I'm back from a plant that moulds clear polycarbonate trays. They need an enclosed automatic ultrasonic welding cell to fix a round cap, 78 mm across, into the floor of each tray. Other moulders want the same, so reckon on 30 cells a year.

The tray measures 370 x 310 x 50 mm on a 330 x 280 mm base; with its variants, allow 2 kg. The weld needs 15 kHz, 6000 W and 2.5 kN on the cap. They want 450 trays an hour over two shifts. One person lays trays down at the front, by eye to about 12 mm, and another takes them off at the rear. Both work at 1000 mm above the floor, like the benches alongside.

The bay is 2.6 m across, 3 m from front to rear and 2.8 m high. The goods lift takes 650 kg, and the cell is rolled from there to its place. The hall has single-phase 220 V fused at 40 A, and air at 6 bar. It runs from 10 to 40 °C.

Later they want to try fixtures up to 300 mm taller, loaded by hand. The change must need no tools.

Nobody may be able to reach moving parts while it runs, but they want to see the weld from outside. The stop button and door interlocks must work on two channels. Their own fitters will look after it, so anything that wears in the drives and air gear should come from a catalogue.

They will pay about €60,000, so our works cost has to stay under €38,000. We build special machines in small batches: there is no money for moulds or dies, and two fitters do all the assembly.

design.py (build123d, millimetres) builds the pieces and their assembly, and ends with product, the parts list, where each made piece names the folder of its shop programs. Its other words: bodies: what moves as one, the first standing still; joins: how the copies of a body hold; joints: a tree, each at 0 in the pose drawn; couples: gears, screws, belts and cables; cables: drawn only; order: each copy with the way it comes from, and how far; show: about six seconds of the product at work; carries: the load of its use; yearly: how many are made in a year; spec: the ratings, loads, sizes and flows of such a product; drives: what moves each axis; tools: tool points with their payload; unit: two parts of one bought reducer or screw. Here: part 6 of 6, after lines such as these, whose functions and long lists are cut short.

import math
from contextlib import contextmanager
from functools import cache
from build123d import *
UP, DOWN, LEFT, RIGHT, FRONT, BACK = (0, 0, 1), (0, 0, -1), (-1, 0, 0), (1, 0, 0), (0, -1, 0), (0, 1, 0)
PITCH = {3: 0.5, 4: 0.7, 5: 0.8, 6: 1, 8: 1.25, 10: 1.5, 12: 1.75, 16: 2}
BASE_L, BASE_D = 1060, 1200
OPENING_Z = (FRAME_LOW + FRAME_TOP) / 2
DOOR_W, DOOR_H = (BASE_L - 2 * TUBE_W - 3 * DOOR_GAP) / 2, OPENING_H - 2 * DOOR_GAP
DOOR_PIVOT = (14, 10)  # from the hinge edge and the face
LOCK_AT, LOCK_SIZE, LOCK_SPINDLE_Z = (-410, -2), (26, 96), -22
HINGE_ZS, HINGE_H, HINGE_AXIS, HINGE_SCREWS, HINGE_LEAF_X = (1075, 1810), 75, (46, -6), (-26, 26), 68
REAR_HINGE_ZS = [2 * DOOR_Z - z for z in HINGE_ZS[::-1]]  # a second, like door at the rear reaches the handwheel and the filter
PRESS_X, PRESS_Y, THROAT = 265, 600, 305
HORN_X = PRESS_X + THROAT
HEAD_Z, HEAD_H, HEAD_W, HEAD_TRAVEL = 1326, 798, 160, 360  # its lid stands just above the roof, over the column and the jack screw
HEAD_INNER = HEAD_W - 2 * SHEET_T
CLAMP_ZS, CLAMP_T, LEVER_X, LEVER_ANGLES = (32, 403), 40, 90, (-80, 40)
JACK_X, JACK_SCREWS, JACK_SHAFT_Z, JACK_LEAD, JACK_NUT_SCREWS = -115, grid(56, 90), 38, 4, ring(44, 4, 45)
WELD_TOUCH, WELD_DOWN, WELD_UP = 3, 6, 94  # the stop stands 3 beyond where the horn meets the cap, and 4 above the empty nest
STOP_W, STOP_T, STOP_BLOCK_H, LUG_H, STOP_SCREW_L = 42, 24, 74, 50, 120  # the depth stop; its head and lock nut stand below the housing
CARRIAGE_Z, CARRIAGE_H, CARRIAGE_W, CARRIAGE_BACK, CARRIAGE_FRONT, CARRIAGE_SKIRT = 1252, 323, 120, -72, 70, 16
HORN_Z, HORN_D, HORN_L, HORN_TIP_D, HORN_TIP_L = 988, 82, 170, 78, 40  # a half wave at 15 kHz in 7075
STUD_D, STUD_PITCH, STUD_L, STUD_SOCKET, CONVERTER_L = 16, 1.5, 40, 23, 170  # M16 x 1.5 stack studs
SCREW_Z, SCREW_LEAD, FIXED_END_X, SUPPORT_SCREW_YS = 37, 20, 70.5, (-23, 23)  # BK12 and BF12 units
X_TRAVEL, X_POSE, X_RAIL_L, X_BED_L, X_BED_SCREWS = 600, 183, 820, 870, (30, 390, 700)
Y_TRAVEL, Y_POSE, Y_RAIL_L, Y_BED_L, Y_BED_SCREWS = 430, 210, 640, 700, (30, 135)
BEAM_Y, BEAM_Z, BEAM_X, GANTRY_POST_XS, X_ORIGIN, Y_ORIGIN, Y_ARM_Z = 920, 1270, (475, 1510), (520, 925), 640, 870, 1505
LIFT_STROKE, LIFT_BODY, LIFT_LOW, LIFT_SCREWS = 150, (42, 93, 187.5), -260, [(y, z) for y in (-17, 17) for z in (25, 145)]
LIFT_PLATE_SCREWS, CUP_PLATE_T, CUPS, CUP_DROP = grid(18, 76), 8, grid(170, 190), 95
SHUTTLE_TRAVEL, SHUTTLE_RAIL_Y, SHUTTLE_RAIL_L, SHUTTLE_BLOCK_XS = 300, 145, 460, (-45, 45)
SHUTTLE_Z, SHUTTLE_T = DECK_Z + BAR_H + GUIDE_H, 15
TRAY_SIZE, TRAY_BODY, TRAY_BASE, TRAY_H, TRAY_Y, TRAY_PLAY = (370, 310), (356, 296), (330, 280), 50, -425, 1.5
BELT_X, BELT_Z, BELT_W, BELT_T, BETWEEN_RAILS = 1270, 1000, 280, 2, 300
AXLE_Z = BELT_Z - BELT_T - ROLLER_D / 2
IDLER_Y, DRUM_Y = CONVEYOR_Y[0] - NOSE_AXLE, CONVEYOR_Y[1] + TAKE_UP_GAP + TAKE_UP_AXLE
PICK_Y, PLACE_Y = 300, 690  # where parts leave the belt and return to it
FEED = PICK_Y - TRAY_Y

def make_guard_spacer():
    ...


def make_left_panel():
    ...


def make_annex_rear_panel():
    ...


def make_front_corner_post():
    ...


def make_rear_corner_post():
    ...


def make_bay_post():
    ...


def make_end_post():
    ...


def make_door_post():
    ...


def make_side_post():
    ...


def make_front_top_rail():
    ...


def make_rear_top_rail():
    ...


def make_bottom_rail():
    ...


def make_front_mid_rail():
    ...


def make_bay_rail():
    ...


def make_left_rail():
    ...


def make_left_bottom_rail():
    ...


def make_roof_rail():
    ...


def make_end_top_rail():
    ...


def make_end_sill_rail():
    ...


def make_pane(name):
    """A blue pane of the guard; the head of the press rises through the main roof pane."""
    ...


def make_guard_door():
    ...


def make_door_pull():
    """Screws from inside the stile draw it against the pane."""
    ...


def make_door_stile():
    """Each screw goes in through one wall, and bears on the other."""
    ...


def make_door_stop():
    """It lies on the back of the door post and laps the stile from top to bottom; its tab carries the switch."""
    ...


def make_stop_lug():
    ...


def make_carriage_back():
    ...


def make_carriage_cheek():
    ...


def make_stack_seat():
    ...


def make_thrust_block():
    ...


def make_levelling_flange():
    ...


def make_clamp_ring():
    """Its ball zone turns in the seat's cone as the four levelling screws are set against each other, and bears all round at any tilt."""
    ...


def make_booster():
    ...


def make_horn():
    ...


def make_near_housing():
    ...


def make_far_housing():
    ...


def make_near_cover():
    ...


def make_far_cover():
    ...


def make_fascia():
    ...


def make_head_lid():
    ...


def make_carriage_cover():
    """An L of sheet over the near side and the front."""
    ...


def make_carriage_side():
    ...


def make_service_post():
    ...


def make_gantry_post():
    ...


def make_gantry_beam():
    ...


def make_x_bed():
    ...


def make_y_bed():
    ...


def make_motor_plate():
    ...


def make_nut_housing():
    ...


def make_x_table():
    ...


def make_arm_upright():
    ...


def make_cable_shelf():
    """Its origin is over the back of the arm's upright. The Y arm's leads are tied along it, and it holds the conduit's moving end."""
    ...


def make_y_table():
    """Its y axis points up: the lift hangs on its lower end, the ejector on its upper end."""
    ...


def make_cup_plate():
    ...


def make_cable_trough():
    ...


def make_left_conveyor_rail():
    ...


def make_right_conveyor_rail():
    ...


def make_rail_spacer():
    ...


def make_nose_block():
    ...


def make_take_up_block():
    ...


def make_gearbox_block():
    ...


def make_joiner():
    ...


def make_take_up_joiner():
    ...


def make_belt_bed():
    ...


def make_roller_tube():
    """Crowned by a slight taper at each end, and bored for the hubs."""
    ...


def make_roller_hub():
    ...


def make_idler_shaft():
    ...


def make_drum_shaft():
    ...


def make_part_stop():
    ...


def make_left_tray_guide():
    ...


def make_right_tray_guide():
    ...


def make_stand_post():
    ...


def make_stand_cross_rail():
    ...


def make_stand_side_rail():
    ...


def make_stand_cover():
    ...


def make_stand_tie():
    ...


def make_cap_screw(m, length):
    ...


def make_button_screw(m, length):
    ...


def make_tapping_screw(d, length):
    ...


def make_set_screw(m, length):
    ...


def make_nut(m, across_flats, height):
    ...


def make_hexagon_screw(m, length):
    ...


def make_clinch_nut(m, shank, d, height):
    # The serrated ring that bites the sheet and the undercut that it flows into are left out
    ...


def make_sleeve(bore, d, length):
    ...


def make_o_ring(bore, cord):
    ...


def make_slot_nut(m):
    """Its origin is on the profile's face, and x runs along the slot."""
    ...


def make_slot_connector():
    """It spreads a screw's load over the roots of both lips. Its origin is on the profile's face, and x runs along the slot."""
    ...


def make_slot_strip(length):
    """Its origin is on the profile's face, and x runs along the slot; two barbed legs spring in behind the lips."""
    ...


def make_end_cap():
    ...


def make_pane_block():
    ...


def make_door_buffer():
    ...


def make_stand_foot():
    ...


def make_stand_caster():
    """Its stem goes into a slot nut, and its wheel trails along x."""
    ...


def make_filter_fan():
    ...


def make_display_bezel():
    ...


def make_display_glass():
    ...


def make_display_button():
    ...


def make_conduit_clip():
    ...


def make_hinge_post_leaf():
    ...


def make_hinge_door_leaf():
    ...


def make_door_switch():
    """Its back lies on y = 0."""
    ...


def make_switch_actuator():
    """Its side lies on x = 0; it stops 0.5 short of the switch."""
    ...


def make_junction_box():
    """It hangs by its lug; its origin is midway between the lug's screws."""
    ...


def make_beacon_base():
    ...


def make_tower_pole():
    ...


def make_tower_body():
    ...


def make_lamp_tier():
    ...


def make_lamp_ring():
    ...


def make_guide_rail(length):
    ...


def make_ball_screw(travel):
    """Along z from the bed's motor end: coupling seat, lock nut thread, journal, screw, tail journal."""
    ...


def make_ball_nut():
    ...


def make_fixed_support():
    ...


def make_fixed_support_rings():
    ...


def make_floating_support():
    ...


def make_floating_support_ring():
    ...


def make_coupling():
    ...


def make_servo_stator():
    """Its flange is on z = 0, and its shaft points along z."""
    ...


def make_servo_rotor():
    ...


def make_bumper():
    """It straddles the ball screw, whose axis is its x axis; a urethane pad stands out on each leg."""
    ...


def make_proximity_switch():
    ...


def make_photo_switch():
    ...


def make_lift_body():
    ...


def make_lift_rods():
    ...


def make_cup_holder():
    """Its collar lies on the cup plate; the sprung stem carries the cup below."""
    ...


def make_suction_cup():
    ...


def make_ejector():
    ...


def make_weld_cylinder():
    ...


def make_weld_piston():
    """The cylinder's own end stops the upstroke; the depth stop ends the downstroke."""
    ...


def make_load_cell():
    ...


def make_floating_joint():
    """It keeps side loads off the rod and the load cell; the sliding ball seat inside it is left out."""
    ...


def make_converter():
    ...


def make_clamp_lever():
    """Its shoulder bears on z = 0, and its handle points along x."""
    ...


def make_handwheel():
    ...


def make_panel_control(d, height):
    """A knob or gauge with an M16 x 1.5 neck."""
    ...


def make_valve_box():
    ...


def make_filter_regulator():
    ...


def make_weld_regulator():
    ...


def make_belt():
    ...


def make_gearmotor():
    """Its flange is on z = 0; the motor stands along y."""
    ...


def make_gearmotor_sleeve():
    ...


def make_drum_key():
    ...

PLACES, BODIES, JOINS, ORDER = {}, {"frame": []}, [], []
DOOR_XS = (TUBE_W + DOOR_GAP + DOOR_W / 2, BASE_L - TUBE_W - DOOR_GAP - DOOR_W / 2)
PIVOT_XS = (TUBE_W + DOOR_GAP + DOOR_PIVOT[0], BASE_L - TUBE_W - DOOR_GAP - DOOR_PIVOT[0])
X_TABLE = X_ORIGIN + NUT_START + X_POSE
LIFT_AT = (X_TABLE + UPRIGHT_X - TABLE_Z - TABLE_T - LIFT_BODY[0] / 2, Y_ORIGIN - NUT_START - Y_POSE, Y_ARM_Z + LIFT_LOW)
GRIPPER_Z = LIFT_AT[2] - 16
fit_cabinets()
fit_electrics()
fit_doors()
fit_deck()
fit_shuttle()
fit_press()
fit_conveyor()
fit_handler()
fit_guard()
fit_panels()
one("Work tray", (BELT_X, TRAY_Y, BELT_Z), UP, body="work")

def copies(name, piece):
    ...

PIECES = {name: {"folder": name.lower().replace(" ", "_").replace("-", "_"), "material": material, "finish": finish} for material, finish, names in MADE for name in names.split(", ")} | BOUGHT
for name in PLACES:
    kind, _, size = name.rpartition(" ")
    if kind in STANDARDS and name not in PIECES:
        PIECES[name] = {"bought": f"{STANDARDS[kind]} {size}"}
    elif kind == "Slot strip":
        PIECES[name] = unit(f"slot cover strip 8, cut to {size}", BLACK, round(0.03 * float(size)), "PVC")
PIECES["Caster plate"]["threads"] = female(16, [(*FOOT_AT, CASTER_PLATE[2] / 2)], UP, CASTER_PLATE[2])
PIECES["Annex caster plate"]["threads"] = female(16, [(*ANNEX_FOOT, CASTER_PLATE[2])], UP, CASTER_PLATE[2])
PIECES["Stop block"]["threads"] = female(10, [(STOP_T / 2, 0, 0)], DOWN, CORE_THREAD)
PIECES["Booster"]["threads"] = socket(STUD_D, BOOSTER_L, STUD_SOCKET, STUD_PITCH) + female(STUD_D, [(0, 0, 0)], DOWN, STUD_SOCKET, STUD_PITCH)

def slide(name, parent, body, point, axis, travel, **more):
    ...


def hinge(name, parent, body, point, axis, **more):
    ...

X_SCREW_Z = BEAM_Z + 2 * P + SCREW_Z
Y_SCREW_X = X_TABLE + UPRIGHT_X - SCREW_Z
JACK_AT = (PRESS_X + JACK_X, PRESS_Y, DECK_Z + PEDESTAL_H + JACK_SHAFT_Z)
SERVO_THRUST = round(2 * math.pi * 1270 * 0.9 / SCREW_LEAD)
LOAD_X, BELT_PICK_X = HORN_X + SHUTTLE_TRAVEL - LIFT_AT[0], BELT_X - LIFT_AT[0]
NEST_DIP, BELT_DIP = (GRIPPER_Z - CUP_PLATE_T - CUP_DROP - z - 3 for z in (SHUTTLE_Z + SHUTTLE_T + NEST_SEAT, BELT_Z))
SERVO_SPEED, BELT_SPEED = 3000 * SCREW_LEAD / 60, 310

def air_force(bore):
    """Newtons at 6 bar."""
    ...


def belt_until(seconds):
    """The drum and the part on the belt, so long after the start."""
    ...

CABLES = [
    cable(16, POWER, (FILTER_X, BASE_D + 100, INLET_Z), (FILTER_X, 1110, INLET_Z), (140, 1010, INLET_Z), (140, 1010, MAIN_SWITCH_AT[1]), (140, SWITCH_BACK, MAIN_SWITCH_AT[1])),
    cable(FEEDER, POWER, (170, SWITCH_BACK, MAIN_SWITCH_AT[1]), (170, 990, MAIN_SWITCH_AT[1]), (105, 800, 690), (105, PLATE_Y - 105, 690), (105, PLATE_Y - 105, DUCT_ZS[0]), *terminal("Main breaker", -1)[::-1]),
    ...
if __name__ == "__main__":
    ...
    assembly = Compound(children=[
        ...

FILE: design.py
        *copies("Depth stop screw", make_hexagon_screw(10, STOP_SCREW_L)),  # Depth stop screw
        *copies("Guide rail 340", make_guide_rail(340)),  # Guide rail 340
        *copies("Carriage back", make_carriage_back()),  # Carriage back
        *copies("Stop lug", make_stop_lug()),  # Stop lug
        *copies("Stack seat", make_stack_seat()),  # Stack seat
        *copies("Thrust block", make_thrust_block()),  # Thrust block
        *copies("Carriage cheek", make_carriage_cheek()),  # Carriage cheek
        *copies("Load cell", make_load_cell()),  # Load cell
        *copies("Floating joint", make_floating_joint()),  # Floating joint
        *copies("Rod lock nut", make_nut(20, 30, 10)),  # Rod lock nut
        *copies("Weld cylinder", make_weld_cylinder()),  # Weld cylinder
        *copies("Weld piston", make_weld_piston()),  # Weld piston
        *copies("Booster", make_booster()),  # Booster
        *copies("Node rim ring", make_o_ring(65, 3)),  # Node rim ring
        *copies("Node face ring", make_o_ring(57, 4)),  # Node face ring
        *copies("Levelling flange", make_levelling_flange()),  # Levelling flange
        *copies("Clamp ring", make_clamp_ring()),  # Clamp ring
        *copies("Stack stud", make_set_screw(STUD_D, STUD_L)),  # Stack stud
        *copies("Converter", make_converter()),  # Converter
        *copies("Horn", make_horn()),  # Horn
        *copies("Carriage cover", make_carriage_cover()),  # Carriage cover
        *copies("Carriage side", make_carriage_side()),  # Carriage side
        *copies("Near housing", make_near_housing()),  # Near housing
        *copies("Far housing", make_far_housing()),  # Far housing
        *copies("Near cover", make_near_cover()),  # Near cover
        *copies("Far cover", make_far_cover()),  # Far cover
        *copies("Fascia", make_fascia()),  # Fascia
        *copies("Panel nut", make_nut(16, 24, 8)),  # Panel nut
        *copies("Pressure gauge", make_panel_control(52, 14)),  # Pressure gauge
        *copies("Speed control", make_panel_control(22, 20)),  # Speed control
        *copies("Head lid", make_head_lid()),  # Head lid
        *copies("Clamp lever", make_clamp_lever()),  # Clamp lever
        *copies("Handwheel", make_handwheel()),  # Handwheel
        *copies("Stand post", make_stand_post()),  # Stand post
        *copies("Stand cross rail", make_stand_cross_rail()),  # Stand cross rail
        *copies("Stand side rail", make_stand_side_rail()),  # Stand side rail
        *copies("Stand foot", make_stand_foot()),  # Stand foot
        *copies("Stand caster", make_stand_caster()),  # Stand caster
        *copies("Stand cover", make_stand_cover()),  # Stand cover
        *copies("Left conveyor rail", make_left_conveyor_rail()),  # Left conveyor rail
        *copies("Rail spacer", make_rail_spacer()),  # Rail spacer
        *copies("Right conveyor rail", make_right_conveyor_rail()),  # Right conveyor rail
        *copies("Belt bed", make_belt_bed()),  # Belt bed
        *copies("Joiner", make_joiner()),  # Joiner

        *copies("Take-up joiner", make_take_up_joiner()),  # Take-up joiner
        *copies("Take-up screw", make_hexagon_screw(8, 60)),  # Take-up screw
        *copies("Idler shaft", make_idler_shaft()),  # Idler shaft
        *copies("Roller hub", make_roller_hub()),  # Roller hub
        *copies("Roller tube", make_roller_tube()),  # Roller tube
        *copies("Bearing inner ring", make_sleeve(20, 27, 12)),  # Bearing inner ring
        *copies("Bearing outer ring", make_sleeve(27.1, 42, 12)),  # Bearing outer ring
        *copies("Nose block", make_nose_block()),  # Nose block
        *copies("Drum shaft", make_drum_shaft()),  # Drum shaft
        *copies("Take-up block", make_take_up_block()),  # Take-up block
        *copies("Gearbox block", make_gearbox_block()),  # Gearbox block
        *copies("Belt", make_belt()),  # Belt
        *copies("Drum key", make_drum_key()),  # Drum key
        *copies("Gearmotor", make_gearmotor()),  # Gearmotor
        *copies("Gearmotor sleeve", make_gearmotor_sleeve()),  # Gearmotor sleeve
        *copies("Left tray guide", make_left_tray_guide()),  # Left tray guide
        *copies("Right tray guide", make_right_tray_guide()),  # Right tray guide
        *copies("Part stop", make_part_stop()),  # Part stop
        *copies("Photo switch", make_photo_switch()),  # Photo switch
        *copies("Stand tie", make_stand_tie()),  # Stand tie
        *copies("Gantry post", make_gantry_post()),  # Gantry post
        *copies("Gantry beam", make_gantry_beam()),  # Gantry beam
        *copies("Cable trough", make_cable_trough()),  # Cable trough
        *copies("Conduit clip", make_conduit_clip()),  # Conduit clip
        *copies("X bed", make_x_bed()),  # X bed
        *copies("Guide rail 820", make_guide_rail(820)),  # Guide rail 820
        *copies("Bumper", make_bumper()),  # Bumper
        *copies("X ball screw", make_ball_screw(X_TRAVEL)),  # X ball screw
        *copies("Ball nut", make_ball_nut()),  # Ball nut
        *copies("Nut housing", make_nut_housing()),  # Nut housing
        *copies("Fixed support", make_fixed_support()),  # Fixed support
        *copies("Fixed support rings", make_fixed_support_rings()),  # Fixed support rings
        *copies("Screw lock nut", make_nut(12, 19, 8)),  # Screw lock nut
        *copies("Coupling", make_coupling()),  # Coupling
        *copies("Floating support", make_floating_support()),  # Floating support
        *copies("Floating support ring", make_floating_support_ring()),  # Floating support ring
        *copies("Motor plate", make_motor_plate()),  # Motor plate
        *copies("Servo stator", make_servo_stator()),  # Servo stator
        *copies("Servo rotor", make_servo_rotor()),  # Servo rotor
        *copies("Proximity switch", make_proximity_switch()),  # Proximity switch
        *copies("X table", make_x_table()),  # X table
        *copies("Arm upright", make_arm_upright()),  # Arm upright
        *copies("Y bed", make_y_bed()),  # Y bed
        *copies("Guide rail 640", make_guide_rail(640)),  # Guide rail 640
        *copies("Y ball screw", make_ball_screw(Y_TRAVEL)),  # Y ball screw
        *copies("Y table", make_y_table()),  # Y table
        *copies("Ejector", make_ejector()),  # Ejector
        *copies("Cable shelf", make_cable_shelf()),  # Cable shelf
        *copies("Lift body", make_lift_body()),  # Lift body
        *copies("Lift rods", make_lift_rods()),  # Lift rods
        *copies("Cup plate", make_cup_plate()),  # Cup plate
        *copies("Cup holder", make_cup_holder()),  # Cup holder
        *copies("Cup holder nut", make_nut(12, 18, 6)),  # Cup holder nut
        *copies("Suction cup", make_suction_cup()),  # Suction cup
        *copies("Guard spacer", make_guard_spacer()),  # Guard spacer
        *copies("Front corner post", make_front_corner_post()),  # Front corner post
        *copies("Left bottom rail", make_left_bottom_rail()),  # Left bottom rail
        *copies("Left rail", make_left_rail()),  # Left rail
        *copies("Rear corner post", make_rear_corner_post()),  # Rear corner post
        *copies("Bottom rail", make_bottom_rail()),  # Bottom rail
        *copies("Door post", make_door_post()),  # Door post
        *copies("Front mid rail", make_front_mid_rail()),  # Front mid rail
        *copies("Bay post", make_bay_post()),  # Bay post
        *copies("Bay rail", make_bay_rail()),  # Bay rail
        *copies("End post", make_end_post()),  # End post
        *copies("End sill rail", make_end_sill_rail()),  # End sill rail
        *copies("Side post", make_side_post()),  # Side post
        *copies("Front top rail", make_front_top_rail()),  # Front top rail
        *copies("Rear top rail", make_rear_top_rail()),  # Rear top rail
        *copies("Roof rail", make_roof_rail()),  # Roof rail
        *copies("End top rail", make_end_top_rail()),  # End top rail
        *copies("Service post", make_service_post()),  # Service post
        *copies("Valve box", make_valve_box()),  # Valve box
        *copies("Filter regulator", make_filter_regulator()),  # Filter regulator
        *copies("Weld regulator", make_weld_regulator()),  # Weld regulator
        *copies("Junction box", make_junction_box()),  # Junction box
        *copies("End cap", make_end_cap()),  # End cap
        *copies("Door switch", make_door_switch()),  # Door switch
        *copies("Pane block", make_pane_block()),  # Pane block
        *copies("Left low pane", make_pane("Left low pane")),  # Left low pane
        *copies("Left high pane", make_pane("Left high pane")),  # Left high pane
        *copies("Front low pane", make_pane("Front low pane")),  # Front low pane
        *copies("Front high pane", make_pane("Front high pane")),  # Front high pane
        *copies("Bay low pane", make_pane("Bay low pane")),  # Bay low pane
        *copies("Bay high pane", make_pane("Bay high pane")),  # Bay high pane
        *copies("Rear low pane", make_pane("Rear low pane")),  # Rear low pane
        *copies("Rear high pane", make_pane("Rear high pane")),  # Rear high pane
        *copies("End pane", make_pane("End pane")),  # End pane
        *copies("Main roof pane", make_pane("Main roof pane")),  # Main roof pane
        *copies("Front roof pane", make_pane("Front roof pane")),  # Front roof pane
        *copies("Rear roof pane", make_pane("Rear roof pane")),  # Rear roof pane
        *copies("Guard door", make_guard_door()),  # Guard door
        *copies("Door pull", make_door_pull()),  # Door pull
        *copies("Door stile", make_door_stile()),  # Door stile
        *copies("Door stop", make_door_stop()),  # Door stop
        *copies("Door buffer", make_door_buffer()),  # Door buffer
        *copies("Switch actuator", make_switch_actuator()),  # Switch actuator
        *copies("Hinge door leaf", make_hinge_door_leaf()),  # Hinge door leaf
        *copies("Hinge post leaf", make_hinge_post_leaf()),  # Hinge post leaf
        *copies("Beacon base", make_beacon_base()),  # Beacon base
        *copies("Lamp ring", make_lamp_ring()),  # Lamp ring
        *copies("Amber tier", make_lamp_tier()),  # Amber tier
        *copies("Red tier", make_lamp_tier()),  # Red tier
        *copies("Tower pole", make_tower_pole()),  # Tower pole
        *copies("Tower body", make_tower_body()),  # Tower body
        *copies("Green tier", make_lamp_tier()),  # Green tier
        *copies("Left panel", make_left_panel()),  # Left panel
        *copies("Filter fan", make_filter_fan()),  # Filter fan
        *copies("Display bezel", make_display_bezel()),  # Display bezel
        *copies("Display glass", make_display_glass()),  # Display glass
        *copies("Display button", make_display_button()),  # Display button
        *copies("Annex rear panel", make_annex_rear_panel()),  # Annex rear panel
        *copies("Button screw M3x6", make_button_screw(3, 6)),  # Button screw M3x6
        *copies("Button screw M4x6", make_button_screw(4, 6)),  # Button screw M4x6
        *copies("Button screw M4x8", make_button_screw(4, 8)),  # Button screw M4x8
        *copies("Button screw M4x12", make_button_screw(4, 12)),  # Button screw M4x12
        *copies("Button screw M5x8", make_button_screw(5, 8)),  # Button screw M5x8
        *copies("Button screw M5x10", make_button_screw(5, 10)),  # Button screw M5x10
        *copies("Button screw M5x12", make_button_screw(5, 12)),  # Button screw M5x12
        *copies("Button screw M5x16", make_button_screw(5, 16)),  # Button screw M5x16
        *copies("Button screw M5x20", make_button_screw(5, 20)),  # Button screw M5x20
        *copies("Button screw M6x12", make_button_screw(6, 12)),  # Button screw M6x12
        *copies("Cap screw M3x12", make_cap_screw(3, 12)),  # Cap screw M3x12
        *copies("Cap screw M4x12", make_cap_screw(4, 12)),  # Cap screw M4x12
        *copies("Cap screw M4x16", make_cap_screw(4, 16)),  # Cap screw M4x16
        *copies("Cap screw M4x20", make_cap_screw(4, 20)),  # Cap screw M4x20
        *copies("Cap screw M4x35", make_cap_screw(4, 35)),  # Cap screw M4x35
        *copies("Cap screw M4x45", make_cap_screw(4, 45)),  # Cap screw M4x45
        *copies("Cap screw M5x12", make_cap_screw(5, 12)),  # Cap screw M5x12
        *copies("Cap screw M5x16", make_cap_screw(5, 16)),  # Cap screw M5x16
        *copies("Cap screw M5x20", make_cap_screw(5, 20)),  # Cap screw M5x20
        *copies("Cap screw M5x80", make_cap_screw(5, 80)),  # Cap screw M5x80
        *copies("Cap screw M6x12", make_cap_screw(6, 12)),  # Cap screw M6x12
        *copies("Cap screw M6x16", make_cap_screw(6, 16)),  # Cap screw M6x16
        *copies("Cap screw M6x20", make_cap_screw(6, 20)),  # Cap screw M6x20
        *copies("Cap screw M6x25", make_cap_screw(6, 25)),  # Cap screw M6x25
        *copies("Cap screw M6x30", make_cap_screw(6, 30)),  # Cap screw M6x30
        *copies("Cap screw M6x40", make_cap_screw(6, 40)),  # Cap screw M6x40
        *copies("Cap screw M6x45", make_cap_screw(6, 45)),  # Cap screw M6x45
        *copies("Cap screw M6x50", make_cap_screw(6, 50)),  # Cap screw M6x50
        *copies("Cap screw M6x60", make_cap_screw(6, 60)),  # Cap screw M6x60
        *copies("Cap screw M6x80", make_cap_screw(6, 80)),  # Cap screw M6x80
        *copies("Cap screw M8x12", make_cap_screw(8, 12)),  # Cap screw M8x12
        *copies("Cap screw M8x16", make_cap_screw(8, 16)),  # Cap screw M8x16
        *copies("Cap screw M8x20", make_cap_screw(8, 20)),  # Cap screw M8x20
        *copies("Cap screw M8x25", make_cap_screw(8, 25)),  # Cap screw M8x25
        *copies("Cap screw M8x30", make_cap_screw(8, 30)),  # Cap screw M8x30
        *copies("Cap screw M10x25", make_cap_screw(10, 25)),  # Cap screw M10x25
        *copies("Cap screw M10x30", make_cap_screw(10, 30)),  # Cap screw M10x30
        *copies("Cap screw M10x35", make_cap_screw(10, 35)),  # Cap screw M10x35
        *copies("Cap screw M10x40", make_cap_screw(10, 40)),  # Cap screw M10x40
        *copies("Cap screw M10x55", make_cap_screw(10, 55)),  # Cap screw M10x55
        *copies("Cap screw M10x110", make_cap_screw(10, 110)),  # Cap screw M10x110
        *copies("Cap screw M12x45", make_cap_screw(12, 45)),  # Cap screw M12x45
        *copies("Clinch nut M5", make_clinch_nut(5, 6.4, 8.7, 2)),  # Clinch nut M5
        *copies("Clinch nut M6", make_clinch_nut(6, 8.7, 11, 4)),  # Clinch nut M6
        *copies("Hexagon screw M6x12", make_hexagon_screw(6, 12)),  # Hexagon screw M6x12
        *copies("Nut M5", make_nut(5, 8, 4.7)),  # Nut M5
        *copies("Nut M6", make_nut(6, 10, 5.2)),  # Nut M6
        *copies("Nut M8", make_nut(8, 13, 6.8)),  # Nut M8
        *copies("Nut M10", make_nut(10, 16, 8.4)),  # Nut M10
        *copies("Nut M16", make_nut(16, 24, 14.8)),  # Nut M16
        *copies("Set screw M6x10", make_set_screw(6, 10)),  # Set screw M6x10
        *copies("Slot connector", make_slot_connector()),  # Slot connector
        *copies("Slot nut M5", make_slot_nut(5)),  # Slot nut M5
        *copies("Slot nut M6", make_slot_nut(6)),  # Slot nut M6
        *copies("Slot nut M8", make_slot_nut(8)),  # Slot nut M8
        *copies("Slot strip 232", make_slot_strip(232)),  # Slot strip 232
        *copies("Slot strip 242", make_slot_strip(242)),  # Slot strip 242
        *copies("Slot strip 300", make_slot_strip(300)),  # Slot strip 300
        *copies("Slot strip 429", make_slot_strip(429)),  # Slot strip 429
        *copies("Slot strip 455", make_slot_strip(455)),  # Slot strip 455
        *copies("Slot strip 555", make_slot_strip(555)),  # Slot strip 555
        *copies("Slot strip 660", make_slot_strip(660)),  # Slot strip 660
        *copies("Slot strip 970", make_slot_strip(970)),  # Slot strip 970
        *copies("Slot strip 1110", make_slot_strip(1110)),  # Slot strip 1110
        *copies("Slot strip 1195", make_slot_strip(1195)),  # Slot strip 1195
        *copies("Slot strip 1200", make_slot_strip(1200)),  # Slot strip 1200
        *copies("Slot strip 1215", make_slot_strip(1215)),  # Slot strip 1215
        *copies("Slot strip 1240", make_slot_strip(1240)),  # Slot strip 1240
        *copies("Slot strip 1285", make_slot_strip(1285)),  # Slot strip 1285
        *copies("Slot strip 1515", make_slot_strip(1515)),  # Slot strip 1515
        *copies("Slot strip 2260", make_slot_strip(2260)),  # Slot strip 2260
        *copies("Tapping screw 2.9x9.5", make_tapping_screw(2.9, 9.5)),  # Tapping screw 2.9x9.5
        *copies("Washer M5", make_sleeve(5.3, 10, 1)),  # Washer M5
    ])

product = {
    "name": "Enclosed automatic ultrasonic welding cell",
    "yearly": 30,
    "pieces": PIECES,
    "bodies": BODIES,
    "joins": JOINS,
    "joints": [
        hinge("conveyor", "frame", "drum", (BELT_X, DRUM_Y, AXLE_Z), LEFT),
        hinge("idler", "frame", "idler", (BELT_X, IDLER_Y, AXLE_Z), LEFT),
        slide("feed", "frame", "work", (BELT_X, TRAY_Y, BELT_Z), BACK, [0, FEED], lifts_off=True),  # the belt carries the part by friction, and slips under it at the stop
        # While the cups hold a part, the PLC's soft limits keep the lift between x = 800 and 1325, clear of the horn and the guard
        slide("x", "frame", "x table", (X_TABLE, BEAM_Y, X_SCREW_Z), RIGHT, [-X_POSE, X_TRAVEL - X_POSE]),
        hinge("x screw", "frame", "x screw", (X_ORIGIN, BEAM_Y, X_SCREW_Z), RIGHT),
        slide("y", "x table", "y table", (Y_SCREW_X, LIFT_AT[1], Y_ARM_Z), BACK, [Y_POSE - Y_TRAVEL, Y_POSE]),
        hinge("y screw", "x table", "y screw", (Y_SCREW_X, Y_ORIGIN, Y_ARM_Z), BACK),
        slide("lift", "y table", "lift", LIFT_AT, DOWN, [0, LIFT_STROKE]),
        slide("shuttle", "frame", "shuttle", (HORN_X, PRESS_Y, SHUTTLE_Z), RIGHT, [0, SHUTTLE_TRAVEL], after={"weld": -WELD_UP}),
        slide("head height", "frame", "head", (PRESS_X, PRESS_Y, HEAD_Z), UP, [0, HEAD_TRAVEL], after={"lower lever": 90, "upper lever": 90}, holds_by=["Upper clamp-1", "Column-1"]),
        hinge("jack screw", "frame", "jack screw", JACK_AT, UP),
        hinge("handwheel", "frame", "handwheel", JACK_AT, BACK),
        # A quarter turn frees a clamp; nothing stops its lever from being wound further out
        *[{"name": name, "type": "screw", "on": "head", "moves": name, "at": (PRESS_X + LEVER_X, PRESS_Y - HEAD_INNER / 2, HEAD_Z + z), "axis": FRONT, "pitch": PITCH[12], "range": [0, 90]} for name, z in zip(("lower lever", "upper lever"), CLAMP_ZS)],
        slide("weld", "head", "carriage", (HORN_X, PRESS_Y, CARRIAGE_Z), DOWN, [-WELD_UP, WELD_DOWN]),
        # The magnet in its switch keeps each guard door shut against its stop
        hinge("guard door", "frame", "guard door", (*HINGE_AXIS, HINGE_ZS[0]), DOWN, range=[0, 176]),
        hinge("rear door", "frame", "rear door", (HINGE_AXIS[0], BASE_D - HINGE_AXIS[1], REAR_HINGE_ZS[0]), UP, range=[0, 176]),
        hinge("left door", "frame", "left door", (PIVOT_XS[0], DOOR_PIVOT[1], OPENING_Z), DOWN, range=[0, 110], after={"lock": 90, "right door": 90}),
        hinge("right door", "frame", "right door", (PIVOT_XS[1], DOOR_PIVOT[1], OPENING_Z), UP, range=[0, 110], after={"lock": 90}),
        hinge("lock", "right door", "lock", (DOOR_XS[1] + DOOR_W / 2 + LOCK_AT[0], 0, OPENING_Z + LOCK_AT[1] + LOCK_SPINDLE_Z), FRONT, range=[0, 90], holds_by=["Lock spindle-1", "Lock body-1"]),
    ],
    "couples": [
        {"follows": "idler", "drive": "conveyor", "between": ["Roller tube-1", "Roller tube-2"], "belt": "Belt-1"},
        {"follows": "x screw", "drive": "x", "ratio": -360 / SCREW_LEAD, "between": ["X ball screw-1", "Ball nut-1"], "unit": True},
        {"follows": "y screw", "drive": "y", "ratio": -360 / SCREW_LEAD, "between": ["Y ball screw-1", "Ball nut-2"], "unit": True},
        {"follows": "jack screw", "drive": "head height", "ratio": -360 / JACK_LEAD, "between": ["Jack screw-1", "Jack nut-1"], "unit": True},
        {"follows": "handwheel", "drive": "jack screw", "ratio": -1, "between": ["Jack shaft-1", "Jack screw-1"], "unit": True},
    ],
    "drives": [
        {"joint": "conveyor", "by": ["Gearmotor-1", "Gearmotor sleeve-1"], "rated": 5.9, "peak": 8, "speed": BELT_SPEED, "brake": False},
        {"joint": "x", "by": ["Servo stator-1", "Servo rotor-1"], "rated": SERVO_THRUST, "peak": 3 * SERVO_THRUST, "speed": SERVO_SPEED, "brake": False},
        {"joint": "y", "by": ["Servo stator-2", "Servo rotor-2"], "rated": SERVO_THRUST, "peak": 3 * SERVO_THRUST, "speed": SERVO_SPEED, "brake": False},
        # Lift and weld cylinder have no brake: a pilot check valve holds each up when the air is dumped
        {"joint": "lift", "by": ["Lift body-1", "Lift rods-1"], "rated": air_force(25) - air_force(12), "peak": air_force(25), "speed": 500, "brake": False},
        {"joint": "shuttle", "by": ["Rodless body-1", "Rodless slider-1"], "rated": air_force(20), "peak": air_force(20), "speed": 600, "brake": False},
        {"joint": "weld", "by": ["Weld cylinder-1", "Weld piston-1"], "rated": air_force(80), "peak": air_force(80), "speed": 200, "brake": False},
    ],
    "tools": [
        {"on": "Cup plate-1", "at": (*LIFT_AT[:2], GRIPPER_Z - CUP_PLATE_T - CUP_DROP), "payload_kg": 2},
        {"on": "Horn-1", "at": (HORN_X, PRESS_Y, HORN_Z), "payload_kg": 0},
    ],
    "cables": CABLES,
    "order": ORDER,
    "show": [
        {"move": {"weld": WELD_TOUCH, **belt_until(0.6)}, "seconds": 0.6, "steady": True},
        {"move": {"weld": -WELD_UP, **belt_until(1.1)}, "seconds": 0.5, "steady": True},
        {"move": {"shuttle": SHUTTLE_TRAVEL, "x": LOAD_X, "y": PRESS_Y - LIFT_AT[1], **belt_until(1.7)}, "seconds": 0.6, "steady": True},
        {"move": {"lift": NEST_DIP, **belt_until(2)}, "seconds": 0.3, "steady": True},
        {"move": {"lift": 0, **belt_until(2.3)}, "seconds": 0.3, "steady": True},
        {"move": {"x": BELT_PICK_X, **belt_until(2.8)}, "seconds": 0.5, "steady": True},
        {"move": {"y": PLACE_Y - LIFT_AT[1], **belt_until(3)}, "seconds": 0.2, "steady": True},
        {"move": {"lift": BELT_DIP}, "seconds": 0.3},
        {"move": {"lift": 0}, "seconds": 0.3},
        {"move": {"y": PICK_Y - LIFT_AT[1]}, "seconds": 0.6},
        {"move": {"lift": BELT_DIP}, "seconds": 0.3},
        {"move": {"lift": 0}, "seconds": 0.3},
        {"move": {"x": LOAD_X, "y": PRESS_Y - LIFT_AT[1]}, "seconds": 0.6},
        {"move": {"lift": NEST_DIP}, "seconds": 0.3},
        {"move": {"lift": 0}, "seconds": 0.3},
        {"move": {"shuttle": 0, "x": 0, "y": 0}, "seconds": 0.6},
        {"move": {"weld": 0}, "seconds": 0.5},
    ],
    "carries": [{"on": ["Nest-1"], "newtons": air_force(80)}],
    "spec": {
        "grams": 569000,
        "volts": 220,
        "watts": 7200,  # 6000 W of sound, with its losses and the drives
        "work": [
            {"drive": "weld", "by": "fluid", "out": "weld", "travel": WELD_UP + WELD_DOWN, "newtons": 2500, "rated": air_force(80)},
            {"drive": "lift", "by": "fluid", "out": "lift", "travel": LIFT_STROKE, "newtons": 20, "rated": air_force(25)},
        ],
        "loads": [{"on": "Horn-1", "newtons": air_force(80), "way": UP, "at": (HORN_X, PRESS_Y, HORN_Z)}],
    },
}
